**Robot feeding cell for small loose parts**

**Who needs it**
- We build single machines to order. Customers want small parts taken from bulk and handed one at a time into their assembly machine.
- Each order brings different parts, so a cell must suit new ones without tooling of its own.

**What it does**
- An enclosed, free-standing cell. An operator pours in two kinds of part; a robot finds, picks and hands them over.
- Parts: 4 to 12 mm across the grip, up to 0.2 kg.
- Arm rating: 6 kg, gripper included.
- One part every 8 s.
- Each kind: 15 litres or 20 kg, whichever comes first.
- Refilling while the cell runs, over an edge at most 1,150 mm high.
- Change to another part within 15 minutes.

**Fits to**
- The next machine's guard: M8 bolts at heights of 840, 1,100, 1,360 and 1,620 mm, 542 mm either side of the centre line.
- Hand-over point: on the centre line, 380 mm beyond our end face, 820 to 940 mm above the floor.
- Supply: 400 V three-phase, 16 A, at most 2 kW; air at 6 bar.

**Limits**
- Length 2,300 mm, width 1,450 mm, height 2,450 mm, over everything that sticks out.
- Mass 1,100 kg; lifted by crane.

**Duty and surroundings**
- Two shifts, 250 days a year, for ten years.
- Dry hall, 10 to 40 °C, IP20.

**Safety**
- ISO 10218-2, ISO 13857 and EN 60204-1.
- Emergency stops shared with the next machine.

**Numbers and cost**
- 40 cells a year.
- Cost to make: at most EUR 60,000.

# The design

**What sets the sizes**

Three cases govern. The arm carries 6 kg at full reach. Each store carries 20 kg, or 196 N; I design for 250 N. Two shifts at 15 Hz make 15 × 57,600 s × 250 = 216 million shakes a year, so the shaking parts need endless life. Below, x runs from the docking face into the cell.

**Reaching both the parts and the next machine**

1. *A four-axis SCARA stands on the centre line at x = 115, ahead of two feeding lanes.* Hand-over needs 115 + 380 = 495 mm of reach. The farthest corner of a pick window lies 390 mm along and 370 mm across: 538 mm. Links of 300 and 250 mm give 550. An arm set between the windows, at x = 410, would need 790 mm. Six axes would add two drives to parts that lie flat.

2. *The arm is made here from bought reducers, motors and bearings.* A complete bought arm saves work but takes a large share of the cost limit. This is the biggest cost bet, and it isn't costed yet.

**Loose parts without tooling for each order**

3. *Parts lie on a shaken, backlit plate under a fixed camera.* A bowl feeder would need new tracks for each part. Here only the acetal plate, the fingers and the program change. Five megapixels over 190 × 240 mm give about 0.1 mm a pixel at best. The cameras hang under the roof, out of the arm's way, which costs height.

4. *Each store is a stainless trough with a belt floor.* A 24 V drum motor pulls a 264 mm belt under a rubber flap that meters the parts. At a friction of 0.4, 250 N needs 100 N of pull; at 31 mm radius that is 3.1 N m, and the drum gives 5. A tilting hopper would drop its load in lumps.

5. *The stores work pulled out.* Their slides then overlap over their full 700 mm. For transport the stores go in by 430 mm.

**Shaking 216 million times a year**

6. *Leaf springs guide the shaker; nothing slides.* Linear bearings would wear in a stroke of a few millimetres. Two flat leaves of hard 301 strip, 0.6 mm thick and 75 mm free, bend at 3 × 190,000 × 0.6 × 4 / 75² = 243 MPa at the working 4 mm. The strip's fatigue limit at the clamps is still to be compared.

7. *Four voice coils lift, one swings the carriage along.* Leaves and coil springs give 64 N/mm under 12.7 kg: 11 Hz, below the 15 Hz drive. A 4 mm swing at 15 Hz needs 12.7 × 94.2² × 0.004 − 257 = about 194 N, against 230 N peak. It gives 3.6 g. At 20 Hz only 1.7 mm is left. But at 15 Hz back-EMF raises the voltage to √(19.4² + 15.1²) = 24.6 V: a 24 V supply just misses 4 mm, so the coils need fewer turns.

**Joints that carry their own cables**

8. *Shoulder and elbow share one hollow motor module.* An outside hose would need swinging room of its own beside the posts. Seven lines run through a tube 18 mm clear. A frameless 1.27 N m motor drives a strain-wave reducer.

| Axis | Need | Rated |
|---|---|---|
| Shoulder, 80:1 | 5.4 kg m² × 13 rad/s² = 70 N m | 1.27 × 80 × 0.7 = 71 N m |
| Elbow, 50:1 | 1.2 kg m² × 35 rad/s² = 42 N m | 1.27 × 50 × 0.7 = 44 N m |
| Lift, holding | 7 kg × 9.81 = 69 N | 130 N |
| Roll | 0.015 kg m² × 200 rad/s² = 3 N m | 4 N m |

The inertias are estimates and include the motors' rotors.

9. *Lift and roll share one shaft, with a ball screw nut and a ball spline nut.* Each nut has its own belt and servo. Both motors need brakes: with one released, the load can screw the shaft down. The stroke is 180 mm; the fingers meet the plate at 143.

**Keeping hands and arm apart**

10. *Distance guards the refill openings.* With the shoulder at 152°, the arm's nose gets no farther than x = 115 + 265 + 322 = 702. The end wall stands at 1,586, which leaves 884 mm. ISO 13857 asks for 850 behind openings up to 120 mm; above the belt this one is 86 mm high.

11. *A safety controller limits the arm's zone.* Stretched, the arm could hit the left posts and the lower pane. A wider cabin would avoid that, but the bolts of the next machine's guard fix the posts. Separate safe limits hold the arm 30 mm inside the guard; steel pins stop the arm only at the ends of travel, not short of posts or pane. From full speed the shoulder stops in 5.4 × 6.5 / 178 = 0.2 s.

12. *The cabin is a welded 4 mm steel frame with 2 mm panels.* Slots take up 3 mm of weld distortion, so the frame needs no machining after welding. Locked doors give access on one long side. The opposite lower frame unscrews from outside.

**Cables, air and service**

Cables leave the cabinet through grommets, then follow a tray in the stand, a covered sill and a post duct. Cable chains serve the stores. The robot controller stands inside the stand. The front pick plate has eight screws, all ahead of the trough. A feeder comes out only after its store.

**Making 40 a year**

- Frame, panels, troughs and feeders: laser cut and bent, with no tools to pay for. Bends have an inside radius equal to the thickness.
- Troughs and feeder housings are stainless steel, the shaken frames aluminium, cabin and stand coated mild steel.
- Arm links and base: A356 sand castings, drafted 1.1°, milled at faces, seats and threads. A solid block for the outer arm would weigh 423 × 132 × 90 mm × 2.7 g/cm³ = 13.6 kg, most of it cut away.
- Arm covers: sintered PA12, without a mould.
- Housings, shafts and pulleys: turned and milled; the seats of the rotor shafts are ground.
- Bought: reducers, motors, screw spline, slides, drum motors, voice coils, cameras, glass and switchgear.

**Assembly**

1. Weld and coat the frame; fit feet and ducts.
2. Fit near frames, end frame and wall panels.
3. Lower in stand, controller, pedestal and deck.
4. Build the feeders on the bench, centring each coil's plunger with an 8 mm pin; screw them to the deck.
5. Lower in the stores, slide their ends out through the end wall and connect their cable chains.
6. Build the motor modules and the arm; set it on the pedestal.
7. Fit cabinet, console, panes, doors and roof.
8. Set the safe limits and the cap on the arm's accelerations, measure the power drawn and test every stop.

**Check against the brief**

- Length 2,067, width 1,284, height 2,205 mm, for 2,300, 1,450 and 2,450: met, over sockets, handles and screw heads, with the arm swung in.
- Mass: about 850 kg estimated; a sum of the pieces gives 965. Both meet 1,100; to be weighed.
- Crane lifting: provided for by four M16 threads for eye bolts; to be tested.
- Arm rating of 6 kg: met on drive torque (70 of 178 N m at peak, elbow 42 of 125); to be tested.
- Grip of 4 to 12 mm: met, fingers run from 2 to 16 mm. Holding 0.2 kg: to be tested.
- One part in 8 s: to be tested. Two shoulder swings of 150°, the longest, take 2 × 0.9 s and four lifts about 1.2 s, which leaves 5 s for folding, gripping, shaking and looking.
- Store: 23,200 mm² × 1,070 mm makes about 25 litres to the brim. Met on volume, but only about 9 litres of it lie outside the end wall; that the belt draws the rest in, and not past the flap, has to be tested. Strength under 20 kg: to be tested.
- Refill edge: 1,040 of 1,150 mm. Met, but the console leaves only 246 mm of headroom over part of the far store, and its tray hangs lower still unless it is swung up level. Pouring there has to be tried, and the console moved if it fails.
- Refilling while running: met for distance to the arm; the belt's pinch points have to be assessed.
- Change of part in 15 minutes: to be tested.
- Hand-over: 435 mm out for 380, fingertips from 792 to 972 mm high for 820 to 940. Met.
- Guard bolts: places met, but 9 mm holes take up only 0.5 of the frame's 3 mm; they must grow to 15 mm, under large washers.
- Supply: 400 V and 6 bar met. With the controller at its full rating, power would be 1,500 + 204 + 264 = 1,968 W, and some 10% lost in the 24 V supplies would make it about 2,015 W, 15 W too much. So a setting in the controller must cap the arm's accelerations, to draw at most 1,400 W: 1,400 + 515 = 1,915 W. It isn't in the model yet, so 2 kW is missed as drawn. With all drive peaks together (26 A) even the capped sum is briefly about 2,310 W; whether the limit covers peaks is to be asked. To be measured. The slower swings would use up some of the 5 s left in each cycle.
- Ten years' duty, 10 to 40 °C, IP20: to be tested; bearing and reducer lives, and the switchgear at 40 + 15 = 55 °C, to be worked out.
- Safety standards and shared stops: provided for; to be tested.
- Cost: not costed; to be priced against EUR 60,000 before release. Bent sheet, sand castings, printed covers, the shared joint module and the arm made here serve it.

Weak spots still open: the feed coil needs 53 of its 58 N, which must be tested, and a stronger one chosen if it falls short; leftover parts are cleared by hand, as there is no purge gate, which the buyer must judge; and the arm depends on its safe limits near posts and pane, where its stopping distance must be measured.

design.py (build123d, millimetres) builds the pieces and their assembly, and ends with product, the parts list, where each made piece names the folder of its shop programs. Its other words: bodies: what moves as one, the first standing still; joins: how the copies of a body hold; joints: a tree, each at 0 in the pose drawn; stops: copies that meet at the end of a range; couples: gears, screws, belts and cables; springs: their two ends; cables: drawn only; order: each copy with the way it comes from, and how far; show: about six seconds of the product at work; carries: the load of its use; yearly: how many are made in a year; spec: the ratings, loads, sizes and flows of such a product; drives: what moves each axis; tools: tool points with their payload. Part 1 of 6:

FILE: design.py
"""Feeding cell with two belt stores, two shaken pick plates and a four-axis SCARA."""

import math
from functools import cache

from build123d import *


# ---------------------------------------------------------------- sizes: cabin
LENGTH, WIDTH, HEIGHT = 1590, 1140, 2200
HALF = WIDTH / 2
PLATE, SHEET, WELD_GAP = 4, 2, 0.15  # frame and panels; inside bend radius = thickness
GROUND_GAP, FLOOR_Z, EAVES_Z, BAND_Z = 10, 110, 2100, 1261
POST_LEG, HEADER_FLANGE = 130, 55
FRAME_PLAY, ROOF_WASHER = 3, (22, 6.6, 2)  # the welded frame strays this far each way: roof, slots and wide holes take it up
PROUD, LIP, SEAM = 50, 30, 2  # the window band stands proud of the posts
FOOT_XS, FOOT_Y, FOOT_HATCH = (215, 1410), 432, 90
DRAIN_XS, DRAIN_Y = (350, 815, 1280), 527
BEAM_WIDTH, BEAM_Z, BEAM_T = 120, 46, 6
PANEL_WIDTH, PANEL_SCREW_Y = 980, 462
HANDOVER_ZS = (632, 1478)  # the arm hands parts out through this opening, into the guard of the machine that is docked here
POST_HOLE_ZS, POST_HOLE_EDGE = (840, 1100, 1360, 1620), 28  # that guard is bolted to the left posts with M8
LINK_Y, LINK_ZS = 390, (300, 360, 420)  # its safety link, its network socket and the docking switch
EYE_X, EYE_Y, EYE_THREAD, LIFTING_BOSS = 740, 532, 16, (30, 14, 89.5)  # for four eye bolts DIN 580 M16
SIDE_X0 = 55
SIDE_PANE, SIDE_PANE_X = (1370, 720), 795
LOWER_OPENING, LOWER_OPENING_AT = (1242, 1096), (830, 662)  # closed by a pane
END_PANE, END_PANE_Y = (660, 720), -237
GLASS, PANE_EDGE, PANE_LAP = 6, 35, 50
GASKET, PANE_BUSH, BUSH_FLANGE = 1, 8, (22, 2)  # 1.5 mm foam as pressed, and nylon bushes, keep the glass off the steel
PANE_HOLE = 12  # takes up the 2 mm that EN 12150 allows on a hole's place
DOOR_X0, DOOR_SIZE, DOOR_DEPTH = 90, (703, 1982), 48
DOOR_OPENING, DOOR_OPENING_X = (515, 1760), 28
HINGE_OFFSET, HINGE_PITCH, DOOR_SWING, LOCK_X = 12, 800, 90, 70
DOOR_STILE, STILE_WALL, STILE_LIFT = (20, 40), 3, 4.5  # a tube in each door takes the hinges: 100 N at the handle give 9 MPa in it and 50 in the flanges at its ends
TARGET_STUD_X, TARGET_FLOOR, TARGET_WELL = 16, 8, 13
DUCT_FLANGE, RISER_X, RISER_ZS, RISER_SIZE, RISER_WINDOW = 20, 1514, (235, 2030), (64, 38), (40, 90)  # steel covers over the cables
SILL_XS, SILL_Y, SILL_SIZE, SILL_NOTCH = (270, 1355), 498, (36, 20), (50, 12)
LOOM_Y, LOOM_PASS_XS, LOOM_PASS_D, LOOM_CLIP_XS, LOCK_LEAD = 534, (1488, 1452), 25, (1290, 1080, 640, 330), 70  # the leads to locks, lamps and cameras lie in the far header
CAMERA_LOOM_X, CAMERA_PASS_X, CAMERA_CLIP_YS, CLIP_WINDOW = 448, 462, (420, 100, -100), (22, 14)
LID_SIZE = (1304, 920)
LAMP_XS, LAMP_D, LAMP_LENGTH = (214, 1362), 48, 760
C_MOUNT = (25.4, 25.4 / 32)  # 1-32 UN
CARRIER_Z, CARRIER_WIDTH, CARRIER_LENGTH = 2140, 100, 1000
CABINET_SIZE, CABINET_Y, CABINET_DEPTH, CABINET_DOOR = 760, -58, 168, 24
CABINET_DOOR_GAP, CABINET_SEAL, SEAL_SQUEEZE = 1.5, (10, 4), 1  # the door's play a side; the foam seal, which the rim presses in by a quarter
CABINET_FRONT = CABINET_DEPTH + CABINET_SEAL[1] - SEAL_SQUEEZE + SHEET
CABINET_HINGE, CABINET_HINGE_PITCH, CABINET_SWING = (36, 22, 9, 60), 560, 180  # on the far side: base, leaf, leaf's thickness, height
LATCH_AT, LATCH_HOLE, LATCH_NECK, LATCH_CAM, LATCH_TURN, KEEPER = (-190, 735), (22.5, 20.1), 18, (30, 19, 4), 90, (20, 40)  # quarter-turn lock, under the near store
INLET_X, AIR_INLET = 1670, (385, 360)  # of mains gland and switch; the air coupling in the end wall
RAIL_ZS, PASS_Z, PASS_YS, PASS_D = (670, 510, 350), 190, (0, 250), 60
CONSOLE_SIZE, CONSOLE_DEPTH, CONSOLE_Y = (500, 813), 130, 355
SCREEN, BEZEL, SCREEN_Z = (410, 231), (470, 330), 1662
BUTTON_Z, BUTTON_Y, BUTTON_PITCH, STOP_Y = 1450, 160, 57, 512
BUTTON_HOLE = 22.3  # IEC 60947-5-1
TRAY_AXIS, TRAY_TILT, TRAY_SWING = (30, 1345), 22, 90  # ahead of the console's face, height
TRAY_SIZE, TRAY_TAIL, TRAY_DROP, TRAY_RIM = (195, 440), 16, 15, 29
CHEEK, CHEEK_LENGTH, TRAY_PIN_X, PIVOT_HALF = 3, 190, 140, 6
HANDLE_PITCHES = {"Feeder": 90, "Door": 150, "Tray": 150}
TRAY_SLOT, TRAY_SLOT_X, TRAY_SLOT_PITCH, CHEEK_HOLE = (8, 24), 70, 165, (150, -14)

# ---------------------------------------------------------------- sizes: stand, feeders, stores
BASE_PLATE_XS, BASE_PLATE_WIDTH, BASE_PLATE_T = (40, 1450), 710, 12
STAND_XS, STAND_HALF, STAND_RIB_XS = (120, 1440), 240, (800, 1400)
DECK_XS, DECK_WIDTH, DECK_Z, DECK_DEPTH = (140, 1470), 920, 615, 100
DECK_PASS_XS, AIR_PASS, AIR_PASS_D = (395, 640, 1090), (730, 520), 40
RIB_SILL, CABLE_TRAY_XS, CABLE_TRAY_SIZE = 30, (700, 1460), (76, 56)
CAGE_SIZE, CAGE_X, CAGE_HOLE, CAGE_PITCH = (595, 206, 70), 448, 30, 52
CONTROLLER_SIZE, CONTROLLER_AT = (380, 350, 180), (450, -50)
PEDESTAL_TUBE, PEDESTAL_WALL, PEDESTAL_PLATE, PEDESTAL_TOP = 120, 8, 20, 24.6  # the top is ground from 25 mm plate
TIE_XS, TIE_WIDTHS, TIE_T, TIE_SCREW_XS = (40, 90, 145, 330), (160, 460), 8, (165, 300)  # ties the pedestal's head to deck and walls
LANE_Y, LANE_WIDTH = 250, 300
FEEDER_FOOT, FEEDER_FOOT_XS, FEEDER_FOOT_Y = (40, 344, 8), (500, 830, 1135), 162
HOUSING_XS, HOUSING_HEIGHT, FEEDER_SHEET = (440, 1460), 115, 3
# A carriage hangs in the housing on two upright leaves, and one coil swings it along the lane; on it two flat leaves guide the shaker, and four coils lift it
COIL_XS, COIL_Y, COIL_D, COIL_HEIGHT, COIL_STROKE, FEED_COIL_Z = (545, 1165), 80, 70, 56, 5, 680
SHAKE, FEED = 4, 0.8  # working swings, up and along; at 15 Hz they take 194 and 53 N
LEAF_T, LEAF_WIDTH, LEAF_FREE, LEAF_SCREW_YS = 0.6, 240, {"Shake": 75, "Feed": 55}, (-108, 0, 108)  # 23 and 59 N/mm a leaf
CLAMP_WIDTH, STRIP_T, SPACER_T = 20, 6, 15
CARRIAGE_WIDTH, CARRIAGE_HEIGHT, BULKHEAD_X, COIL_BRACKET = 270, 54, 122, (90, 100, 40)
BULKHEAD_SCREW_X, BULKHEAD_SCREW_Y, BULKHEAD_SCREW_ZS = 22, 90, (16, 38)  # screwed to the carriage's floor and walls: no weld lies in the way of the leaves' 6 N m
CENTRING_D, SOCKET_HEIGHT, LEAD_WINDOW = 8, 39, 26  # a pin through the floor centres each plunger in its coil; the feeder's plug, over the housing's floor
SPRING_D, SPRING_WIRE, SPRING_COILS, SPRING_FREE, SPRING_FITTED = 20, 1.8, 4, 35, 28  # 4.4 N/mm; four carry the shaker's 12.7 kg at mid stroke
SHAKER_XS, SHAKER_Z, SHAKER_HEIGHT, SHAKER_NOSE = (295, 1480), 745, 76, 35
PICK_XS, PICK_T, RIM_HEIGHT, WINDOW_X, WINDOW_SIZE = (295, 1445), 6, 59, 410, (190, 240)
PICK_PLATE, PICK_GAP, PICK_PITCH = (567, 291), 1.5, (136, 270)  # two plates lie on the rim's floor, with room to grow; a divider between them keeps the parts on the front one
HANDLE_XS, HANDLE_Z = (588, 1385), 682
RIM_HOLE_D, RIM_HOLE_X, RIM_HOLE_Z, RIM_HOLES = 3, 980, 858, (210, 5)  # a row in each side: pitch, count
FEEDER_BOARD, FEEDER_BOARD_X, BOARD_T = (140, 90), 925, 1.6
FEEDER_PLUG, LIGHT_PLUG, COIL_PLUGS = (60, -18), (60, 22), (20, 36)  # on the board
TROUGH_XS, TROUGH_Z, TROUGH_HEIGHT, FLARE = (805, 2024), 890, 150, (16, 36)
DRUM_X, IDLER_X, ROLLER_Z, ROLLER_D, ROLLER_LENGTH = 845, 1952, 928, 60, 270
BELT_WIDTH, BELT_T, BED_XS, BED_NOSE_X, FLAP_X, FLAP_T, FLAP_WIDTH = 264, 2, (885, 1760), 1930, 900, 3, 220  # the bed's nose runs on over the take-up plates, to 22 from the idler
TAKE_UP_XS, TAKE_UP_PITCH, TAKE_UP_T, AXLE_HOLE, JACK_X = (1852, 1904), 40, 6, 12.05, 1792
JACK_BLOCK, JACK_GAP, HEX_HEAD = (14, 24, 12), 10, (10, 4)  # a screw behind each side's window pushes the take-up plate: 400 N in each run of the belt, and its tracking
GUARD_XS, GUARD_SCREW_XS, GUARD_HEIGHT = (1440, 2022), (1617, 2005), 22  # shuts the belt in from below, to well inside the cabin
SKIRT, BACK_LEDGE, BACK_GAP = (30, 42), 35, 1  # the skirts lap the belt by 14, which can wander 10; the back's wings follow skirts and flare this closely
SLIDE_XS, SLIDE_T, SLIDE_HEIGHT, DRAWER_TRAVEL = (860, 1560), 19, 76, 430  # the stores work pulled out, and are pushed in for transport
RAIL_XS, RAIL_T, COVER_XS, COVER_Z = (805, 1550), 5, (770, 1552), 1102
RAIL_HOLES, COVER_SLOT_X, COVER_SLOTS = ((836, 1029), (1045, 991), (1148, 991), (1467, 991), (1535, 991), (1535, 1029)), 1518, (5, 57)
UPRIGHT_XS, UPRIGHT_WIDTH, UPRIGHT_TOP, UPRIGHT_T = (910, 1281), 84, 1036, 3
DRAWER_SENSOR, FLAG = (1380, 990), (24, 20, PLATE)  # the sensor sees the flag, 2 mm off, only with the store pulled out
CHAIN_SIZE, CHAIN_WAY, CHAIN_R, CHAIN_Y, CHAIN_XS = (27, 15), (20, 10.5), 28, 58, (590, 830)  # a cable chain to each store, from its fixed end to its bend
CHAIN_END, CHAIN_BOSS, CHAIN_SCREW_Y, CHAIN_ARM_JOG = 24, 5, 8, 12

# ---------------------------------------------------------------- sizes: arm (its +x is the way it reaches)
ROBOT_X, FOOT_Z, BASE_TOP = 115, 725, 1020
ARM_1, ARM_2 = 300, 250
SHOULDER_RANGE, ELBOW_RANGE, STROKE, LEAD = 152, 147.5, 180, 20
FOOT_SIDE, FOOT_T, FOOT_PITCH, DOWEL_D, DOWELS = 180, 20, 150, 6, [(0, -80), (0, 80)]
BASE_D, BASE_BOX, BASE_BACK, CAST_WALL, DRAFT = 132, 118, 145, 6, 1.1
BASE_WINDOW, CONNECTOR_PLATE, CONNECTOR_Z = (84, 190), (116, 240), 885
ARM_1_Z, ARM_1_HEIGHT, ARM_1_WIDTH, ARM_1_TAIL = 1062, 58, 116, 70
ARM_1_FLOOR, ARM_1_ROOF, ARM_1_BOSS = 12, 8, 12
CAP_D, CAP_T, CAP_SINK, WELL_D = 88, 3, 6.8, 72
HATCH_XS, HATCH_WIDTH, HATCH_LAP = (128, 338), 76, 11
ARM_2_Z, ARM_2_HEIGHT, ARM_2_FLOOR = 1135, 73, 10
ARM_2_TAIL_X, ARM_2_TAIL_R, ARM_2_WAIST_X, ARM_2_NOSE_X, ARM_2_NOSE_R, NOSE_CONE = -35, 66, 150, 260, 62, (76, 66, 17)
COVER_WALL, COVER_SPLIT, COVER_LEAN = 3, 36, 4
COVER_CREST = ((-110, 116), (-66, 162), (62, 174), (140, 140), (226, 140), (262, 92), (332, 38))  # x, height over the seam
QUILL_D, QUILL_BORE, QUILL_Z, QUILL_LENGTH = 20, 14, 1062, 390  # h7 tool end with a flat
# Shoulder and elbow module: z = 0 is the reducer's seat, +z points to its output
REDUCER_D, REDUCER_HEIGHT, REDUCER_PCD, OUTPUT_D, OUTPUT_PCD, PILOT = 110, 36, 98, 76, 58, 2
MOTOR_FLANGE, MOTOR_D, MOTOR_LENGTH, STATOR_D, BELL_T, BELL_PCD = 8, 88, 60, 76, 8, 82
JOURNAL_D, BEARING_D, BEARING_B, FRONT_BEARING_Z, REAR_BEARING_Z, WAVE_SPRING = 30, 42, 7, -13, -64, 2  # the rear outer ring floats on a wave spring
SHAFT_BORE, WAVE_SEAT, ROTOR_SEAT, RING_SEAT, TUBE_D, TUBE_WALL, TUBE_END = 22, 27, 34, 28, 20, 1, -86
WAVE_ZS, WAVE_HUB, WAVE_FLAT, WAVE_SCREW_ANGLES = (2.5, 18), (38, 11.5), 13, (0, 90)  # two set screws in the hub bear on flats
DECK_T, ENCODER_PCD, ENCODER_Z, LEAD_HOLE_R, RING_ZS, GUIDE_T = 16, 50, -80, 33, (-77.5, -69.5), 3
OUTPUT_SCREWS, BUMPER_R, BUMPER_D, STOP_HEAD, STOP_SINK = 12, 100, 32, 16, 1.5
BUMPERS = {"Shoulder": (16, 16, 42, 38), "Elbow": (12, 12, BUMPER_D, 14)}  # stud, its length, diameter, height
# Two like pins stop the shoulder at 154 degrees, one on the base and one under the arm. They overlap by 32, and their sleeves give 12 in all:
# 87 J (stretched, 6 kg, full speed) make 17 kN, 440 MPa in the cores (750 yield), and 19 kN on 16 mm of cast thread (60 kN strip)
STOP_PIN_R, STOP_PIN_BOSS = 94, (44, 6)
ZONE_MARGIN = 30  # the controller's safe limits lie this far inside posts, panels, panes and doors
EARTH_BOSS, BASE_EARTH, ARM_2_EARTH = (150, 22, 8), (-38, -79), (-82, 0)
SLIP, SNUG, PRESS, BOND, N7 = 0.04, 0.02, 0.03, 0.06, 0.02  # on the diameter; N7: seats of outer rings that turn
# Lift and roll
NUT_D, NUT_FLANGE_D, NUT_PCD, NUT_CORE_D, PULLEY_PCD = 56, 72, 64, 43.5, 32
SPLINE_NUT_ZS, SCREW_NUT_ZS, OVERRUN, BUFFER = (-45, 16), (-28, 26), 3, 4
NUT_HOUSING_D, NUT_HOUSING_BORE, NUT_HOUSING_HEIGHT, NUT_HOUSING_PCD = 100, 80, 83, 90
BELT_PITCH, PITCH_LINE, BELT_BACK, BELT_WIDTHS = 5, 0.57, 1.7, {"Roll": 15, "Lift": 9}  # HTD 5M
GROOVE_DEPTH, GROOVE_R, GROOVE_FLARE, GROOVE_TIP = 2.16, 1.55, 7, 0.48  # HTD 5M groove: root radius, degrees a flank, tip radius
ROLL_TEETH, LIFT_TEETH, ROLL_GEAR = (15, 45), (22, 33), 5
PULLEY_HEIGHTS, PULLEY_FLANGE, PULLEY_HUB, PULLEY_WEB, PULLEY_RECESS = {"Roll": 19, "Lift": 14}, 2, 8, 14, 44
KEY_WIDTH, KEY_TOP, KEYWAY_TOP = 3, 6.2, 6.4  # DIN 6885 on the roll gearhead's 10 mm shaft
ROLL_X, LIFT_X, ROLL_POST, LIFT_POST = 96, 162, 50, 65
MOTOR_PLATE, POST_PITCH, SERVO_PCD = (56, 98, 6), (40, 84), 46
ARM_BOARD, ARM_BOARD_X, ARM_BOARD_PITCH = (36, 56), -65, 46
ARM_PLUGS = {"bus": (0, -6), "elbow": (12, -5), "roll": (12, -19), "lift": (-12, -19), "brake": (12, 21), "button": (-12, -6), "lamp": (-12, 21)}
ADAPTER_FLANGE, ADAPTER_HUB, GRIPPER_HEIGHT, JAW_HEIGHT = (48, 6), (32, 20), 28, 6
JAW_X, JAW_STROKE, FINGER_HEIGHT, FINGER_SCREW_X = 15, 7, 50, 2  # the fingers open to 16 and shut to 2; they meet the pick plate at 143 of the lift's 180

# ---------------------------------------------------------------- sizes that follow
MID_X = LENGTH / 2
INNER_X, INNER_Y = LENGTH - PLATE, HALF - PLATE
BAND_HEIGHT = EAVES_Z - BAND_Z - SEAM
BAND_MID = (EAVES_Z + BAND_Z) / 2
END_FACE = LENGTH + PROUD
CONSOLE_FACE = END_FACE + CONSOLE_DEPTH
CONSOLE_Z = EAVES_Z - SEAM / 2 - CONSOLE_SIZE[1] / 2
CABINET_Z = GROUND_GAP + PLATE + CABINET_SIZE / 2
CABINET_FAR, CABINET_FACE = CABINET_Y + CABINET_SIZE / 2, INNER_X + CABINET_FRONT
MOUNTING_X = INNER_X + SHEET + 12
STAND_Z = FLOOR_Z + BASE_PLATE_T
HOUSING_Z = DECK_Z + FEEDER_FOOT[2]
PLUNGER_TOP = COIL_HEIGHT + SPRING_FITTED
LEAF_Z = SHAKER_Z - SPACER_T - LEAF_T
COIL_Z = LEAF_Z - STRIP_T - PLUNGER_TOP
CARRIAGE_Z, CARRIAGE_LENGTH = COIL_Z - FEEDER_SHEET, HOUSING_XS[1] - HOUSING_XS[0] - 2 * (FEEDER_SHEET + SPACER_T + LEAF_T)
CARRIAGE_END = 2 * FEEDER_SHEET + CLAMP_WIDTH
BULKHEAD_SIZE = (CARRIAGE_WIDTH - 2 * FEEDER_SHEET, LEAF_Z + LEAF_T + FEEDER_SHEET - COIL_Z)
LEAF_PITCH = {leaf: free + CLAMP_WIDTH for leaf, free in LEAF_FREE.items()}
RIM_Z = SHAKER_Z + SHAKER_HEIGHT
PICK_Z = RIM_Z + SHEET
SIDE_Y = LANE_WIDTH / 2
RAIL_Y = SIDE_Y + SLIDE_T
ARM_1_TOP, SEAM_Z, FLOOR_2 = ARM_1_Z + ARM_1_HEIGHT, ARM_2_Z + ARM_2_HEIGHT, ARM_2_Z + ARM_2_FLOOR
SHOULDER_Z, ELBOW_Z = BASE_TOP + MOTOR_FLANGE, ARM_1_TOP - PILOT + REDUCER_HEIGHT
SCREW_SEAT = FLOOR_2 + NUT_HOUSING_HEIGHT
SPLINE_FACE, SCREW_FACE = FLOOR_2 + SPLINE_NUT_ZS[1], SCREW_SEAT + SCREW_NUT_ZS[0]
TIP_Z = QUILL_Z - ADAPTER_FLANGE[1] - GRIPPER_HEIGHT - JAW_HEIGHT - FINGER_HEIGHT

X, Y, Z = Vector(1, 0, 0), Vector(0, 1, 0), Vector(0, 0, 1)
UP, DOWN = (Align.CENTER, Align.CENTER, Align.MIN), (Align.CENTER, Align.CENTER, Align.MAX)
CLEAR = {3: 3.4, 4: 4.5, 5: 5.5, 6: 6.6, 8: 9, 10: 11, 12: 13.5, 16: 17.5}  # ISO 273 medium
CLINCH = {3: (4.2, 6.3, 1.5), 4: (5.4, 7.9, 2), 5: (6.4, 8.7, 2), 6: (8.7, 11, 4)}  # self-clinching nuts: hole, body, height
PITCH = {3: 0.5, 4: 0.7, 5: 0.8, 6: 1, 8: 1.25, 10: 1.5, 12: 1.75, 16: 2}
BOTH = (-1, 1)


def mid(pair):
    return (pair[0] + pair[1]) / 2


def span(pair):
    return pair[1] - pair[0]


def seat(origin, x_dir, z_dir):
    return Plane(origin, x_dir, z_dir).location


def facing(way, points):
    """Places whose +z looks along way: for a screw, the side its head is on."""
    return [Plane(p, z_dir=way).location for p in points]


def circle(pcd, count, z=0, start=0):
    return [(pcd / 2 * math.cos(a), pcd / 2 * math.sin(a), z) for a in (math.radians(start + 360 * k / count) for k in range(count))]


def within(frames, places):
    return [frame * place for frame in frames for place in places]


def pitch_d(teeth):
    return teeth * BELT_PITCH / math.pi


def pulley_d(teeth):
    return round(pitch_d(teeth) - 2 * PITCH_LINE, 1)


# ---------------------------------------------------------------- where each copy sits in the cell
# The screws of the arm and of the feeders are set with medium thread-locker.
AT, SCREW = {}, {}


def screws(name, standard, d, length, places):
    SCREW[name], AT[name] = (standard, d, length), places


CAP, BUTTON, SUNK, GRUB, HEX, FLANGED = "ISO4762", "ISO7380", "ISO10642", "ISO4026", "ISO4017", "flanged button head screw"

# Frame
AT["Floor pan"] = [seat((MID_X, 0, FLOOR_Z), X, -Z)]
AT["Foot beam"] = [Pos(x, 0, BEAM_Z) for x in FOOT_XS]
AT["Foot"] = [Pos(x, s * FOOT_Y, 0) for x in FOOT_XS for s in BOTH]
AT["Lower foot nut"] = within(AT["Foot"], [Pos(0, 0, BEAM_Z) * Rot(180, 0, 0)])  # welded on; a key in the stud's top levels the cell through the floor's hatch
AT["Upper foot nut"] = within(AT["Foot"], [Pos(0, 0, BEAM_Z + BEAM_T)])
AT["Near left post"] = [seat((0, -HALF, GROUND_GAP), X, Z)]
AT["Near right post"] = [seat((LENGTH, -HALF, GROUND_GAP), Y, Z)]
AT["Far right post"] = [seat((LENGTH, HALF, GROUND_GAP), -X, Z)]
AT["Far left post"] = [seat((0, HALF, GROUND_GAP), -Y, Z)]
AT["Near header"] = [seat((MID_X, -INNER_Y, EAVES_Z), X, Z)]
AT["Far header"] = [seat((MID_X, INNER_Y, EAVES_Z), -X, Z)]
AT["End header"] = [seat((PLATE, 0, EAVES_Z), -Y, Z), seat((INNER_X, 0, EAVES_Z), Y, Z)]
AT["Cabinet sole"] = [Pos(INNER_X, CABINET_Y, GROUND_GAP)]

# Roof, lamps and cameras
AT["Roof"] = [seat((MID_X, 0, HEIGHT), X, -Z)]
AT["Roof lid"] = [Pos(MID_X, 0, HEIGHT)]
AT["Lamp carrier"] = [seat((LAMP_XS[0], 0, CARRIER_Z), -X, Z), seat((LAMP_XS[1], 0, CARRIER_Z), X, Z)]
AT["Camera carrier"] = [Pos(WINDOW_X, 0, CARRIER_Z)]
AT["Lamp"] = [Pos(x, 0, CARRIER_Z) for x in LAMP_XS]
AT["Camera"] = AT["Lens"] = [Pos(WINDOW_X, s * LANE_Y, CARRIER_Z) for s in BOTH]
AT["Roof stud"] = facing(-Z, [(MID_X + u * 560, v * EYE_Y, HEIGHT) for v in BOTH for u in BOTH])  # flush outside
AT["Roof washer"] = within(AT["Roof stud"], [Pos(0, 0, SHEET + PLATE)])
AT["Roof nut"] = within(AT["Roof washer"], [Pos(0, 0, ROOF_WASHER[2])])
screws("Lifting plug", GRUB, EYE_THREAD, 16, facing(Z, [(MID_X + u * EYE_X, v * EYE_Y, HEIGHT) for v in BOTH for u in BOTH]))  # taken out for the eye bolts
AT["Lifting boss"] = within(AT["Lifting plug"], [Pos(0, 0, -SHEET - PLATE)])
screws("Lid screw", BUTTON, 5, 8, facing(Z, [(MID_X + u * (LID_SIZE[0] / 2 - 60), v * (LID_SIZE[1] / 2 - 12), HEIGHT + SHEET) for u in (-1, 0, 1) for v in BOTH]))
screws("Lamp screw", BUTTON, 5, 8, within(AT["Lamp"], facing(-Z, [(0, s * (LAMP_LENGTH / 2 + 14), -3) for s in BOTH])))
screws("Camera screw", BUTTON, 5, 10, within(AT["Camera"], facing(-Z, [(0, s * 40, -5) for s in BOTH])))

# Walls
WALL_ZS = {"Lower left panel": (FLOOR_Z + SEAM, HANDOVER_ZS[0]), "Upper left panel": (HANDOVER_ZS[1], EAVES_Z - SEAM), "End wall": (FLOOR_Z + SEAM, BAND_Z - SEAM)}
AT["Lower left panel"] = [seat((PLATE, 0, mid(WALL_ZS["Lower left panel"])), Y, X)]
AT["Upper left panel"] = [seat((PLATE, 0, mid(WALL_ZS["Upper left panel"])), Y, X)]
AT["End wall"] = [seat((INNER_X, 0, mid(WALL_ZS["End wall"])), -Y, -X)]
for wall, label, count in (("Lower left panel", "Lower panel screw", 2), ("Upper left panel", "Upper panel screw", 3), ("End wall", "End wall screw", 4)):
    reach = span(WALL_ZS[wall]) - 100
    screws(label, FLANGED, 4, 6, within(AT[wall], facing(Z, [(s * PANEL_SCREW_Y, reach * (k / (count - 1) - 0.5), SHEET) for s in BOTH for k in range(count)])))
AT["Docking hole"] = facing(-X, [(0, s * (HALF - POST_HOLE_EDGE), z) for s in BOTH for z in POST_HOLE_ZS]) + facing(Y, [(POST_HOLE_EDGE, HALF, z) for z in POST_HOLE_ZS])
AT["Link socket"], AT["Network socket"], AT["Docking switch"] = (facing(-X, [(PLATE, LINK_Y, z)]) for z in LINK_ZS)
AT["Link nut"], AT["Docking switch nut"] = (within(places, [Pos(0, 0, -SHEET) * Rot(180, 0, 0)]) for places in (AT["Link socket"] + AT["Network socket"], AT["Docking switch"]))
LOWER_ZS = (GROUND_GAP, BAND_Z - SEAM / 2)
SIDE_MID = (SIDE_X0 + LENGTH) / 2
AT["Lower frame"] = [seat((SIDE_MID, -HALF - PROUD, mid(LOWER_ZS)), -X, Y)]
AT["Window frame"] = [seat((SIDE_MID, -HALF - PROUD, BAND_MID), -X, Y)]
AT["End frame"] = [seat((END_FACE, 0, BAND_MID), -Y, -X)]
AT["Corner strip"] = [seat((LENGTH, HALF + PROUD / 2, BAND_MID), Y, X)]
# The lower frame comes off from outside, with its pane, for levelling the near feet and cleaning the near lane: a key reaches its screws through plugged holes
screws("Lower frame screw", FLANGED, 5, 10, facing(-Y, [(x, -HALF - SHEET, z) for x in (SIDE_X0 + 19, LENGTH - 19) for z in (200, 700, 1200)]))
AT["Access plug"] = within(AT["Lower frame screw"], [Pos(0, 0, PROUD - SHEET)])
screws("Window frame screw", FLANGED, 5, 10, facing(Y, [(x, -INNER_Y, BAND_MID + k * 340) for x in (SIDE_X0 + 19, LENGTH - 19) for k in (-1, 0, 1)]))
screws("End frame screw", FLANGED, 5, 10, facing(-X, [(INNER_X, u * y, BAND_MID + v * (BAND_HEIGHT / 2 - 19)) for u in BOTH for y in (470, 530) for v in BOTH]))

# Far doors
DOOR_Z = EAVES_Z - 2 * SEAM - DOOR_SIZE[1] / 2
AT["Door"] = [seat((MID_X + s * (MID_X - DOOR_X0 - DOOR_SIZE[0] / 2), HALF + PROUD, DOOR_Z), -s * X, -Y) for s in BOTH]
DOOR_AXES = [(MID_X + s * (MID_X - DOOR_X0 + HINGE_OFFSET), HALF + HINGE_OFFSET, DOOR_Z) for s in BOTH]
AT["Door stile"] = within(AT["Door"], [seat((SHEET + (DOOR_STILE[0] - DOOR_SIZE[0]) / 2, 0, STILE_LIFT + DOOR_STILE[1] / 2), X, Y)])
AT["Hinge base"] = AT["Hinge leaf"] = within([seat(p, -s * X, -s * Z) for s, p in zip(BOTH, DOOR_AXES)], [Pos(0, 0, k * HINGE_PITCH) for k in (-1, 0, 1)])
screws("Hinge base screw", CAP, 5, 12, within(AT["Hinge base"], facing(Y, [(-26, -6, s * 24) for s in BOTH])))
screws("Hinge leaf screw", CAP, 5, 12, within(AT["Hinge leaf"], facing(-X, [(6, 20, s * 24) for s in BOTH])))
# A lock holds and watches each free corner of a door, under the header and on the floor
AT["Guard lock"] = AT["Lock target"] = [seat((MID_X + s * LOCK_X, INNER_Y, z), v * X, v * Z) for s in BOTH for z, v in ((EAVES_Z, 1), (FLOOR_Z, -1))]
screws("Guard lock screw", CAP, 4, 40, within(AT["Guard lock"], facing(-Z, [(s * 28, -28, -34) for s in BOTH])))
# The targets sit on studs that are flush outside, under shear nuts that can't be undone (ISO 14119)
AT["Lock target stud"] = within(AT["Lock target"], facing(-Y, [(s * TARGET_STUD_X, PLATE + PROUD, -24) for s in BOTH]))
AT["Lock target nut"] = within(AT["Lock target stud"], [Pos(0, 0, SHEET + TARGET_FLOOR)])
AT["Door handle"] = [seat((MID_X + s * 24, HALF + PROUD, DOOR_Z), Z, Y) for s in BOTH]

# Panes; a gasket's z = 0 lies on the frame
DOOR_PANE, LOWER_PANE = (DOOR_OPENING[0] + 50, DOOR_OPENING[1] + 100), (LOWER_OPENING[0] + 88, LOWER_OPENING[1] + 88)
SIDE_OPENING, END_OPENING = (tuple(v - 2 * PANE_LAP for v in pane) for pane in (SIDE_PANE, END_PANE))
PANES = {"Side pane": (SIDE_PANE, PANE_EDGE, SIDE_OPENING), "End pane": (END_PANE, PANE_EDGE, END_OPENING), "Lower pane": (LOWER_PANE, 30, LOWER_OPENING), "Door pane": (DOOR_PANE, 30, DOOR_OPENING)}
AT["Side pane gasket"] = [seat((SIDE_PANE_X, -HALF - PROUD, BAND_MID), X, -Y)]
AT["End pane gasket"] = [seat((END_FACE, END_PANE_Y, BAND_MID), Y, X)]
AT["Lower pane gasket"] = [seat((LOWER_OPENING_AT[0], -HALF - PROUD + SHEET, LOWER_OPENING_AT[1]), -X, Y)]
AT["Door pane gasket"] = within(AT["Door"], [seat((DOOR_OPENING_X, 0, 0), X, -Z)])
for pane, ((w, h), edge, _) in PANES.items():
    AT[pane] = within(AT[f"{pane} gasket"], [Pos(0, 0, GASKET)])
    points = [(u * (w / 2 - edge), v * (h / 2 - edge)) for u in ((-1, 0, 1) if w > 1000 else BOTH) for v in BOTH]
    AT[f"{pane} bush"] = within(AT[pane], [Pos(u, v, GLASS) for u, v in points])
for pane in ("Side pane", "End pane", "Door pane"):
    screws(f"{pane} screw", BUTTON, 5, 16, within(AT[f"{pane} bush"], [Pos(0, 0, BUSH_FLANGE[1])]))
AT["Lower pane stud"], AT["Lower pane nut"] = (within(AT["Lower pane bush"], [Pos(0, 0, z)]) for z in (-GLASS - GASKET - SHEET, BUSH_FLANGE[1]))  # flush outside

# Console and tray
AT["Console"] = [seat((CONSOLE_FACE, CONSOLE_Y, CONSOLE_Z), -Y, -X)]
screws("Console screw", BUTTON, 5, 8, facing(-X, [(END_FACE - SHEET, y, CONSOLE_Z + s * (CONSOLE_SIZE[1] / 2 - 42)) for y in (160, 410) for s in BOTH]))
AT["Panel PC"] = AT["Screen"] = [seat((CONSOLE_FACE, CONSOLE_Y, SCREEN_Z), Y, X)]
screws("Panel PC screw", BUTTON, 4, 8, within(AT["Panel PC"], facing(-Z, [(u * 200, v * (BEZEL[1] / 2 - 10), -SHEET) for u in BOTH for v in BOTH])))
AT["Button"] = facing(X, [(CONSOLE_FACE, BUTTON_Y + k * BUTTON_PITCH, BUTTON_Z) for k in range(4)])
AT["Stop collar"] = AT["Stop button"] = facing(X, [(CONSOLE_FACE, STOP_Y, BUTTON_Z)])
AT["Button nut"] = within(AT["Button"] + AT["Stop button"], [Pos(0, 0, -SHEET) * Rot(180, 0, 0)])
CONSOLE_PASS = (END_FACE, 330, 1560)
AT["Console grommet"] = facing(-X, [(END_FACE - SHEET, *CONSOLE_PASS[1:])])
TRAY_PIVOT = Vector(CONSOLE_FACE + TRAY_AXIS[0], CONSOLE_Y, TRAY_AXIS[1])
TRAY = Pos(TRAY_PIVOT) * Rot(0, TRAY_TILT, 0)
CHEEK_Y = TRAY_SIZE[1] / 2 + 2 * PIVOT_HALF
AT["Tray"] = [TRAY * Pos(TRAY_SIZE[0] / 2 - TRAY_TAIL, 0, -TRAY_DROP)]
AT["Near cheek"], AT["Far cheek"] = ([Pos(CONSOLE_FACE, CONSOLE_Y + s * CHEEK_Y, TRAY_AXIS[1])] for s in BOTH)
PIVOT_SLOT = TRAY_SWING + 4
AT["Pivot base"] = [Pos(TRAY_PIVOT) * Rot(0, TRAY_SWING - PIVOT_SLOT / 2, 0) * seat((0, s * CHEEK_Y, 0), X, -s * Y) for s in BOTH]
AT["Pivot disc"] = [TRAY * seat((0, s * CHEEK_Y, 0), X, -s * Y) for s in BOTH]
screws("Pivot base screw", BUTTON, 4, 8, within(AT["Pivot base"], facing(-Z, [(0, s * 9, -CHEEK) for s in BOTH])))
screws("Pivot disc screw", BUTTON, 4, 6, within(AT["Pivot disc"], facing(Z, [(s * 9, 0, 2 * PIVOT_HALF + SHEET) for s in BOTH])))
screws("Cheek screw", BUTTON, 5, 8, facing(X, [(CONSOLE_FACE + CHEEK, CONSOLE_Y + s * (CHEEK_Y - 18), TRAY_AXIS[1] + z) for s in BOTH for z in (-24, 8)]))
AT["Tray stop"] = [seat(TRAY_PIVOT + (TRAY_PIN_X - TRAY_AXIS[0], s * CHEEK_Y, TRAY_RIM - TRAY_DROP + 5), X, -s * Y) for s in BOTH]
screws("Tray stop screw", CAP, 5, 12, within(AT["Tray stop"], facing(-Z, [(0, 0, -CHEEK)])))
AT["Tray handle"] = [TRAY * seat((TRAY_SIZE[0] - TRAY_TAIL - 14, 0, -TRAY_DROP), Y, -Z)]

# Switch cabinet
AT["Cabinet"] = [seat((INNER_X, CABINET_Y, CABINET_Z), Y, X)]
AT["Cabinet door"] = AT["Cabinet seal"] = [seat((CABINET_FACE, CABINET_Y, CABINET_Z), -Y, -X)]
screws("Cabinet screw", BUTTON, 5, 8, within(AT["Cabinet"], facing(Z, [(u * 350, v, SHEET) for u in BOTH for v in (-240, 50, 340)])))
CABINET_HINGE_T = CABINET_DOOR_GAP + SHEET + CABINET_HINGE[2]
CABINET_AXIS = Vector(CABINET_FACE - CABINET_DOOR, CABINET_FAR + CABINET_HINGE_T, CABINET_Z)
AT["Cabinet hinge base"] = AT["Cabinet hinge leaf"] = [Pos(CABINET_AXIS + Z * s * CABINET_HINGE_PITCH / 2) for s in BOTH]
screws("Cabinet hinge screw", CAP, 5, 12, within(AT["Cabinet hinge base"], facing(Y, [(-22, 6 - CABINET_HINGE_T, s * 19) for s in BOTH])))
AT["Cabinet leaf stud"] = within(AT["Cabinet hinge leaf"], facing(Y, [(12, -CABINET_HINGE[2] - SHEET, s * 19) for s in BOTH]))
AT["Cabinet leaf nut"] = within(AT["Cabinet leaf stud"], [Pos(0, 0, SHEET + 2)])
AT["Latch housing"] = AT["Latch insert"] = AT["Latch cam"] = [seat((CABINET_FACE, *LATCH_AT), Z, X)]
AT["Latch nut"] = within(AT["Latch housing"], [Pos(0, 0, -SHEET) * Rot(180, 0, 0)])
screws("Latch screw", FLANGED, 5, 10, within(AT["Latch cam"], facing(-Z, [(0, 0, -LATCH_NECK - LATCH_CAM[2])])))
AT["Latch keeper"] = [Pos(CABINET_FACE - LATCH_NECK + SHEET, LATCH_AT[0], CABINET_Z + CABINET_SIZE / 2 - SHEET)]
MOUNTING_SIZE = (660, 480)
AT["Mounting plate"] = [seat((MOUNTING_X, CABINET_Y, RAIL_ZS[1]), Y, X)]
AT["Mounting spacer"] = within(AT["Mounting plate"], [Pos(u * 310, v * 220, -12) for u in BOTH for v in BOTH])
screws("Mounting screw", BUTTON, 5, 8, within(AT["Mounting spacer"], [Pos(0, 0, 12 + SHEET)]))
AT["DIN rail"] = [seat((MOUNTING_X + SHEET, CABINET_Y, z), Y, X) for z in RAIL_ZS]
screws("DIN rail screw", BUTTON, 5, 6, within(AT["DIN rail"], [Pos(u * 280, 0, 1) for u in (-1, 0, 1)]))
AT["Earth lug"] = within(AT["Mounting plate"], [Pos(-10, -215, SHEET)])
screws("Earth screw", CAP, 5, 8, within(AT["Earth lug"], [Pos(0, 0, 1)]))
# name: rail, places along it, width, height, depth, grams, what it is
GEAR = {
    "Main breaker": (0, (220,), 72, 85, 70, 450, "residual-current breaker 4-pole 400 V 16 A 30 mA, DIN rail clip"),
    "Branch breaker": (0, (160, 140), 18, 85, 70, 120, "circuit breaker 230 V C10, DIN rail clip"),
    "Contactor": (0, (60, 10), 45, 80, 90, 360, "safety contactor 4-pole 20 A, coil 24 V, DIN rail clip"),
    "Drive breaker": (0, (-50,), 54, 85, 70, 360, "circuit breaker 3-pole 400 V C6, DIN rail clip"),
    "Power supply": (0, (-120,), 65, 124, 125, 1000, "power supply 230 V to 24 V 20 A with fuse, DIN rail clip"),
    "Drive supply": (0, (-230,), 110, 124, 125, 1500, "three-phase power supply 400 V to 24 V 40 A with fuse, DIN rail clip"),
    "Safety PLC": (1, (170,), 150, 110, 75, 600, "fail-safe PLC 24 V with RS-485, DIN rail clip"),
    "Vision PC": (1, (-30,), 150, 110, 89, 1200, "fanless vision PC 24 V 40 W, DIN rail clip"),
    "Network switch": (1, (-180,), 45, 110, 90, 400, "Ethernet switch 8 ports PoE 24 V, DIN rail clip"),
    "Belt driver": (2, (-80, -130), 35, 90, 70, 200, "brushless motor driver 24 V 5 A with safe torque off, DIN rail clip"),
    "Terminals": (2, (150,), 220, 60, 48, 600, "terminal strip 60 ways 41 A with fuses and earth, DIN rail clip"),
    "Earth terminal": (2, (275,), 24, 60, 48, 60, "green-yellow terminal 10 mm2 for the supply's protective earth, DIN rail clip"),
}
for device, (rail, spots, *_) in GEAR.items():
    AT[device] = within([AT["DIN rail"][rail]], [Pos(u, 0, 0) for u in spots])
AT["Main switch"] = facing(Y, [(INLET_X, CABINET_FAR, 620)])
AT["Main switch nut"] = within(AT["Main switch"], [Pos(0, 0, -SHEET) * Rot(180, 0, 0)])
AT["Mains gland"] = facing(Y, [(INLET_X, CABINET_FAR, 110)])
AT["Gland nut"] = within(AT["Mains gland"], [Pos(0, 0, -SHEET) * Rot(180, 0, 0)])
AT["Grommet"] = facing(X, [(INNER_X + SHEET, y, PASS_Z) for y in PASS_YS]) + facing(Z, [(x, 0, DECK_Z) for x in DECK_PASS_XS])

# Stand, deck and pedestal
AT["Base plate"] = [Pos(mid(BASE_PLATE_XS), 0, FLOOR_Z)]
AT["Near stand wall"], AT["Far stand wall"] = ([Pos(mid(STAND_XS), s * STAND_HALF, STAND_Z)] for s in BOTH)
AT["Stand rib"] = [seat((x, 0, STAND_Z), Y, X) for x in STAND_RIB_XS]
screws("Base plate screw", CAP, 6, 20, facing(Z, [(x, s * 328, STAND_Z) for x in (129, 467, 805, 1143) for s in BOTH]))
AT["Deck"] = [seat((mid(DECK_XS), 0, DECK_Z), X, -Z)]
screws("Deck screw", BUTTON, 6, 12, facing(Z, [(x, s * (STAND_HALF - 30), DECK_Z) for s in BOTH for x in (620, 1000, 1360)]))
AT["Cage"] = [seat((CAGE_X, -STAND_HALF - CAGE_SIZE[2], STAND_Z + SEAM + CAGE_SIZE[1] / 2), -X, Y)]
screws("Cage screw", BUTTON, 4, 6, within(AT["Cage"], facing(-Z, [(u * (CAGE_SIZE[0] / 2 + 13), v * 70, CAGE_SIZE[2] - SHEET) for u in BOTH for v in BOTH])))
AT["Controller"] = [Pos(*CONTROLLER_AT, STAND_Z)]
screws("Controller screw", CAP, 6, 12, within(AT["Controller"], facing(Z, [(u * (CONTROLLER_SIZE[0] / 2 + 14), v * 130, 3) for u in BOTH for v in BOTH])))
AT["Air unit"] = [seat((1150, STAND_HALF, 360), -X, Y)]
AT["Gripper valve"] = [seat((900, STAND_HALF, 400), -X, Y)]
AT["Air inlet"] = facing(X, [(INNER_X, *AIR_INLET)])
AT["Air inlet nut"] = within(AT["Air inlet"], [Pos(0, 0, -SHEET) * Rot(180, 0, 0)])
AT["Wall grommet"] = facing(Y, [(AIR_PASS[0], STAND_HALF, AIR_PASS[1])])
screws("Air screw", BUTTON, 4, 8, within(AT["Air unit"] + AT["Gripper valve"], facing(Z, [(s * 62, 0, 3) for s in BOTH])))
AT["Pedestal foot"] = [Pos(ROBOT_X, 0, STAND_Z)]
AT["Pedestal tube"] = [Pos(ROBOT_X, 0, STAND_Z + PEDESTAL_PLATE)]
AT["Pedestal top"] = [Pos(ROBOT_X, 0, FOOT_Z - PEDESTAL_TOP)]
AT["Pedestal tie"] = [Pos(ROBOT_X, 0, DECK_Z - 2 * PLATE - TIE_T)]
screws("Tie screw", CAP, 8, 20, facing(Z, [(x, s * (STAND_HALF - 28), DECK_Z) for s in BOTH for x in TIE_SCREW_XS]))
screws("Pedestal screw", CAP, 10, 30, within(AT["Pedestal tube"], facing(Z, [(u * 50, v * 110, 0) for u in BOTH for v in BOTH])))

# Feeders, one a lane; the front pick plate is changed in place, ahead of the store
LANES = [Pos(0, s * LANE_Y, 0) for s in BOTH]
AT["Feeder foot"] = within(LANES, [Pos(x, 0, DECK_Z) for x in FEEDER_FOOT_XS])
screws("Feeder foot screw", CAP, 6, 16, within(AT["Feeder foot"], [Pos(0, s * FEEDER_FOOT_Y, FEEDER_FOOT[2]) for s in BOTH]))
AT["Feeder housing"] = within(LANES, [Pos(mid(HOUSING_XS), 0, HOUSING_Z)])
AT["Carriage"] = within(LANES, [Pos(mid(HOUSING_XS), 0, CARRIAGE_Z)])
AT["Bulkhead"] = within(LANES, [seat((x + BULKHEAD_X, 0, COIL_Z + BULKHEAD_SIZE[1] / 2), Y, -X) for x in COIL_XS])
screws("Bulkhead screw", BUTTON, 5, 10, within(AT["Bulkhead"], [
    *[place for s in BOTH for place in facing(s * X, [(s * CARRIAGE_WIDTH / 2, BULKHEAD_SIZE[1] / 2 - z, BULKHEAD_SCREW_X) for z in BULKHEAD_SCREW_ZS])],
    *facing(Y, [(s * BULKHEAD_SCREW_Y, BULKHEAD_SIZE[1] / 2 + FEEDER_SHEET, BULKHEAD_SCREW_X) for s in BOTH])]))
AT["Bulkhead grommet"] = within(LANES, facing(X, [(COIL_XS[0] + BULKHEAD_X, s * COIL_Y, COIL_Z + 30) for s in BOTH]))
AT["Voice coil"] = AT["Coil plunger"] = within(LANES, [Pos(x, s * COIL_Y, COIL_Z) for x in COIL_XS for s in BOTH])
AT["Shaker spring"] = within(AT["Voice coil"], [Pos(0, 0, COIL_HEIGHT)])
screws("Coil screw", BUTTON, 5, 10, within(AT["Voice coil"], facing(-Z, [(s * 24, 0, -FEEDER_SHEET) for s in BOTH])))
screws("Plunger screw", CAP, 6, 30, within(AT["Voice coil"], [Pos(0, 0, SHAKER_Z - COIL_Z)]))  # on the leaf's spacer; the shaker frame goes over their heads
FEED_COIL_X = COIL_XS[1] + BULKHEAD_X + PLUNGER_TOP
AT["Feed coil"] = AT["Feed plunger"] = within(LANES, [seat((FEED_COIL_X, 0, FEED_COIL_Z), Y, -X)])
screws("Feed coil screw", BUTTON, 5, 10, within(AT["Feed coil"], facing(-Z, [(s * 24, 0, -FEEDER_SHEET) for s in BOTH])))
screws("Feed plunger screw", CAP, 6, 12, within(AT["Feed coil"], [Pos(0, 0, PLUNGER_TOP + FEEDER_SHEET)]))
AT["Coil bracket"] = within(LANES, [seat((FEED_COIL_X, 0, HOUSING_Z + FEEDER_SHEET + COIL_BRACKET[1] / 2), Y, X)])
screws("Bracket screw", BUTTON, 6, 12, within(LANES, facing(-Z, [(FEED_COIL_X + 26, s * 22, HOUSING_Z) for s in BOTH])))
# A leaf's origin is its clamp with a spacer, where its z points from the tapped strip to the screws' heads
FEED_LEAF_Z = CARRIAGE_Z + CARRIAGE_END - CLAMP_WIDTH / 2 + LEAF_PITCH["Feed"]
SHAKE_LEAVES = [Pos(x, 0, LEAF_Z) for x in COIL_XS]
FEED_LEAVES = [seat((mid(HOUSING_XS) + s * CARRIAGE_LENGTH / 2, 0, FEED_LEAF_Z), -Z, s * X) for s in BOTH]
LONG_CLAMPS = SHAKE_LEAVES + FEED_LEAVES

SHORT_CLAMPS = within(SHAKE_LEAVES, [Pos(LEAF_PITCH["Shake"], 0, 0)]) + within(FEED_LEAVES, [seat((LEAF_PITCH["Feed"], 0, LEAF_T), X, -Z)])
AT["Shake leaf"], AT["Feed leaf"], AT["Leaf strip"] = (within(LANES, places) for places in (SHAKE_LEAVES, FEED_LEAVES, LONG_CLAMPS + SHORT_CLAMPS))
AT["Leaf spacer"] = within(within(LANES, LONG_CLAMPS), [Pos(0, 0, LEAF_T)])
for clamp, clamps, spacer in (("Long", LONG_CLAMPS, SPACER_T), ("Short", SHORT_CLAMPS, 0)):
    screws(f"{clamp} leaf screw", CAP, 5, 10 + spacer, within(within(LANES, clamps), [Pos(0, y, LEAF_T + spacer + FEEDER_SHEET) for y in LEAF_SCREW_YS]))
AT["Feeder board"] = within(LANES, [Pos(FEEDER_BOARD_X, 0, HOUSING_Z + FEEDER_SHEET + 10)])
FEEDER_BOARD_HOLES = [(u * (FEEDER_BOARD[0] / 2 - 5), v * (FEEDER_BOARD[1] / 2 - 5)) for u in BOTH for v in BOTH]
AT["Board spacer"] = within(AT["Feeder board"], [Pos(u, v, -10) for u, v in FEEDER_BOARD_HOLES])
screws("Feeder board screw", BUTTON, 3, 6, within(AT["Board spacer"], [Pos(0, 0, 10 + BOARD_T)]))
AT["Shaker frame"] = within(LANES, [Pos(mid(SHAKER_XS), 0, SHAKER_Z)])
AT["Backlight"] = within(LANES, [Pos(WINDOW_X, 0, SHAKER_Z + FEEDER_SHEET)])
screws("Backlight screw", BUTTON, 4, 10, within(AT["Backlight"], facing(-Z, [(u * 65, v * 100, -FEEDER_SHEET) for u in BOTH for v in BOTH])))
AT["Rim"] = within(LANES, [Pos(mid(PICK_XS), 0, RIM_Z)])
AT["Rim divider"] = within(AT["Rim"], [seat((-SHEET / 2, 0, SHEET), Y, X)])
AT["Pick plate"] = within(AT["Rim"], [Pos(s * ((PICK_PLATE[0] + SHEET) / 2 + PICK_GAP), 0, SHEET) for s in BOTH])
screws("Rim screw", BUTTON, 4, 14, within(AT["Pick plate"], [Pos(u * PICK_PITCH[0] / 2, v * PICK_PITCH[1] / 2, PICK_T) for u in (-3, -1, 1, 3) for v in BOTH]))
AT["Feeder handle"] = [seat((x, s * (LANE_Y + SIDE_Y), HANDLE_Z), X, s * Y) for s in BOTH for x in HANDLE_XS]
HOUSING_PASS, SHAKER_PASS, SMALL_PASS_D = (DECK_PASS_XS[2], 700), (1130, 785), 16
HOUSING_HOLE_ZS = (HOUSING_PASS[1], HOUSING_Z + SOCKET_HEIGHT)  # on both sides; those on the aisle are plugged
AT["Housing grommet"], AT["Feeder socket"] = ([place for s in BOTH for place in facing(s * Y, [(HOUSING_PASS[0], s * (LANE_Y + SIDE_Y), z)])] for z in HOUSING_HOLE_ZS)
AT["Feeder socket nut"] = within(AT["Feeder socket"], [Pos(0, 0, -FEEDER_SHEET) * Rot(180, 0, 0)])
AT["Housing plug"] = [place for s in BOTH for place in facing(-s * Y, [(HOUSING_PASS[0], s * (LANE_Y - SIDE_Y), z) for z in HOUSING_HOLE_ZS])]
AT["Shaker grommet"] = [place for s in BOTH for place in facing(s * Y, [(SHAKER_PASS[0], s * (LANE_Y + SIDE_Y), SHAKER_PASS[1])])]
for handle, pitch in HANDLE_PITCHES.items():
    screws(f"{handle} handle screw", CAP, 5, 25, within(AT[f"{handle} handle"], [Pos(s * pitch / 2, 0, 20) for s in BOTH]))

# Stores, one a lane; the troughs and rails have their origin at the discharge end
TROUGHS = within(LANES, [Pos(TROUGH_XS[0], 0, TROUGH_Z)])
AT["Near trough side"], AT["Far trough side"] = (within(TROUGHS, [Pos(0, s * SIDE_Y, 0)]) for s in BOTH)
AT["Trough end"] = within(TROUGHS, [seat((span(TROUGH_XS), 0, 0), Y, X)])
AT["Trough back"] = within(TROUGHS, [Pos(span(TROUGH_XS), 0, TROUGH_HEIGHT)])
BELT_Z = ROLLER_Z + ROLLER_D / 2
AT["Belt bed"] = within(LANES, [seat((mid(BED_XS), 0, BELT_Z - 0.3), X, -Z)])
SKIRT_XS, SKIRT_Z = (TROUGH_XS[0] + 15, IDLER_X + 24), BELT_Z + BELT_T + 1
AT["Skirt"] = within(LANES, [seat((mid(SKIRT_XS), s * (SIDE_Y - SHEET), SKIRT_Z), s * X, Z) for s in BOTH])
AT["Flap bar"] = AT["Flap"] = AT["Flap strip"] = within(LANES, [Pos(FLAP_X, 0, TROUGH_Z + TROUGH_HEIGHT + SHEET)])
screws("Flap screw", BUTTON, 5, 10, within(AT["Flap bar"], facing(-X, [(-FLAP_T - SHEET, k * 90, -22) for k in (-1, 0, 1)])))
AT["Level sensor"] = within(AT["Flap bar"], [Pos(22, 0, 0)])
screws("Level sensor screw", CAP, 3, 16, within(AT["Level sensor"], [Pos(0, s * 12, 12) for s in BOTH]))
AT["Drum axle"] = AT["Drum shell"] = within(LANES, [seat((DRUM_X, 0, ROLLER_Z), X, Y)])
screws("Drum screw", BUTTON, 5, 12, within(LANES, [place for s in BOTH for place in facing(s * Y, [(DRUM_X, s * SIDE_Y, ROLLER_Z + v * 12) for v in BOTH])]))
AT["Store belt"] = AT["Drum axle"]
AT["Idler tube"] = AT["Idler axle"] = within(LANES, [seat((IDLER_X, 0, ROLLER_Z), X, Y)])
AT["Idler cap"] = within(AT["Idler tube"], [seat((0, 0, s * ROLLER_LENGTH / 2), X, -s * Z) for s in BOTH])
AT["Idler inner ring"] = AT["Idler outer ring"] = within(AT["Idler cap"], [Pos(0, 0, 6)])
AT["Take-up plate"] = within(LANES, [seat((IDLER_X, s * (SIDE_Y - SHEET), ROLLER_Z), X, -s * Y) for s in BOTH])
screws("Take-up screw", BUTTON, 6, 8, within(AT["Take-up plate"], facing(-Z, [(x - IDLER_X, v * TAKE_UP_PITCH / 2, -SHEET) for x in TAKE_UP_XS for v in BOTH])))
screws("Jack screw", HEX, 6, 30, within(LANES, [seat((JACK_X - HEX_HEAD[1], s * (SIDE_Y - SHEET - JACK_BLOCK[0] / 2), ROLLER_Z), Y, X) for s in BOTH]))
AT["Jack block"] = within(AT["Jack screw"], [Pos(0, 0, -JACK_GAP - JACK_BLOCK[2])])
AT["Slide rail"] = AT["Slide runner"] = within(LANES, [seat((SLIDE_XS[0], s * SIDE_Y, ROLLER_Z + 6), X, s * Y) for s in BOTH])
AT["Belt guard"] = within(LANES, [Pos(mid(GUARD_XS), 0, TROUGH_Z)])
screws("Guard screw", BUTTON, 4, 8, within(LANES, [place for s in BOTH for place in facing(s * Y, [(x, s * SIDE_Y, TROUGH_Z + 13) for x in GUARD_SCREW_XS])]))
RUNNER_HOLES, SLIDE_HOLES = (130, 350, 650), (185, 288, 607)
screws("Runner screw", BUTTON, 5, 10, within(AT["Slide runner"], [Pos(x, 0, 2.5) for x in RUNNER_HOLES]))
screws("Slide screw", BUTTON, 5, 8, within(AT["Slide rail"], [Pos(x, v * 19, SLIDE_T + RAIL_T) for x in SLIDE_HOLES for v in BOTH]))
AT["Store rail"] = within(LANES, [seat((RAIL_XS[0], s * RAIL_Y + (s > 0) * RAIL_T, TROUGH_Z), X, -Y) for s in BOTH])
AT["Upright"] = within(LANES, [seat((x, s * (RAIL_Y + RAIL_T), mid((DECK_Z, UPRIGHT_TOP))), -s * X, s * Y) for s in BOTH for x in UPRIGHT_XS])
UPRIGHT_HALF = (UPRIGHT_TOP - DECK_Z) / 2
screws("Upright screw", BUTTON, 5, 8, within(AT["Upright"], [Pos(u * 20, UPRIGHT_HALF - v, UPRIGHT_T) for u, v in ((-1, 22), (1, 22), (0, 54))]))
screws("Upright foot screw", CAP, 6, 12, within(AT["Upright"], facing(Y, [(u * 20, UPRIGHT_T - UPRIGHT_HALF, 18) for u in BOTH])))
AT["Store cover"] = within(LANES, [seat((mid(COVER_XS), 0, COVER_Z), X, -Z)])
screws("Store cover screw", BUTTON, 5, 8, within(LANES, [place for s in BOTH for place in facing(s * Y, [(x, s * (RAIL_Y + RAIL_T + SHEET), COVER_Z - 26) for x in (830, 1180, 1520)])]))
AT["Drawer sensor"] = [seat((DRAWER_SENSOR[0], s * (LANE_Y - RAIL_Y - RAIL_T), DRAWER_SENSOR[1]), X, -s * Y) for s in BOTH]
AT["Drawer flag"] = [seat((DRAWER_SENSOR[0], s * (LANE_Y - SIDE_Y), DRAWER_SENSOR[1]), X, -s * Y) for s in BOTH]
CHAIN_TOP, CHAIN_END_X = DECK_Z + CHAIN_SIZE[1] + 2 * CHAIN_R + CHAIN_BOSS, CHAIN_XS[1] - CHAIN_END / 2
AT["Cable chain"] = AT["Chain end"] = [Pos(CHAIN_XS[1], s * CHAIN_Y, DECK_Z + CHAIN_SIZE[1] / 2 + CHAIN_R) for s in BOTH]
AT["Chain arm"] = [seat((CHAIN_END_X, s * (LANE_Y - SIDE_Y), TROUGH_Z), -s * X, Z) for s in BOTH]
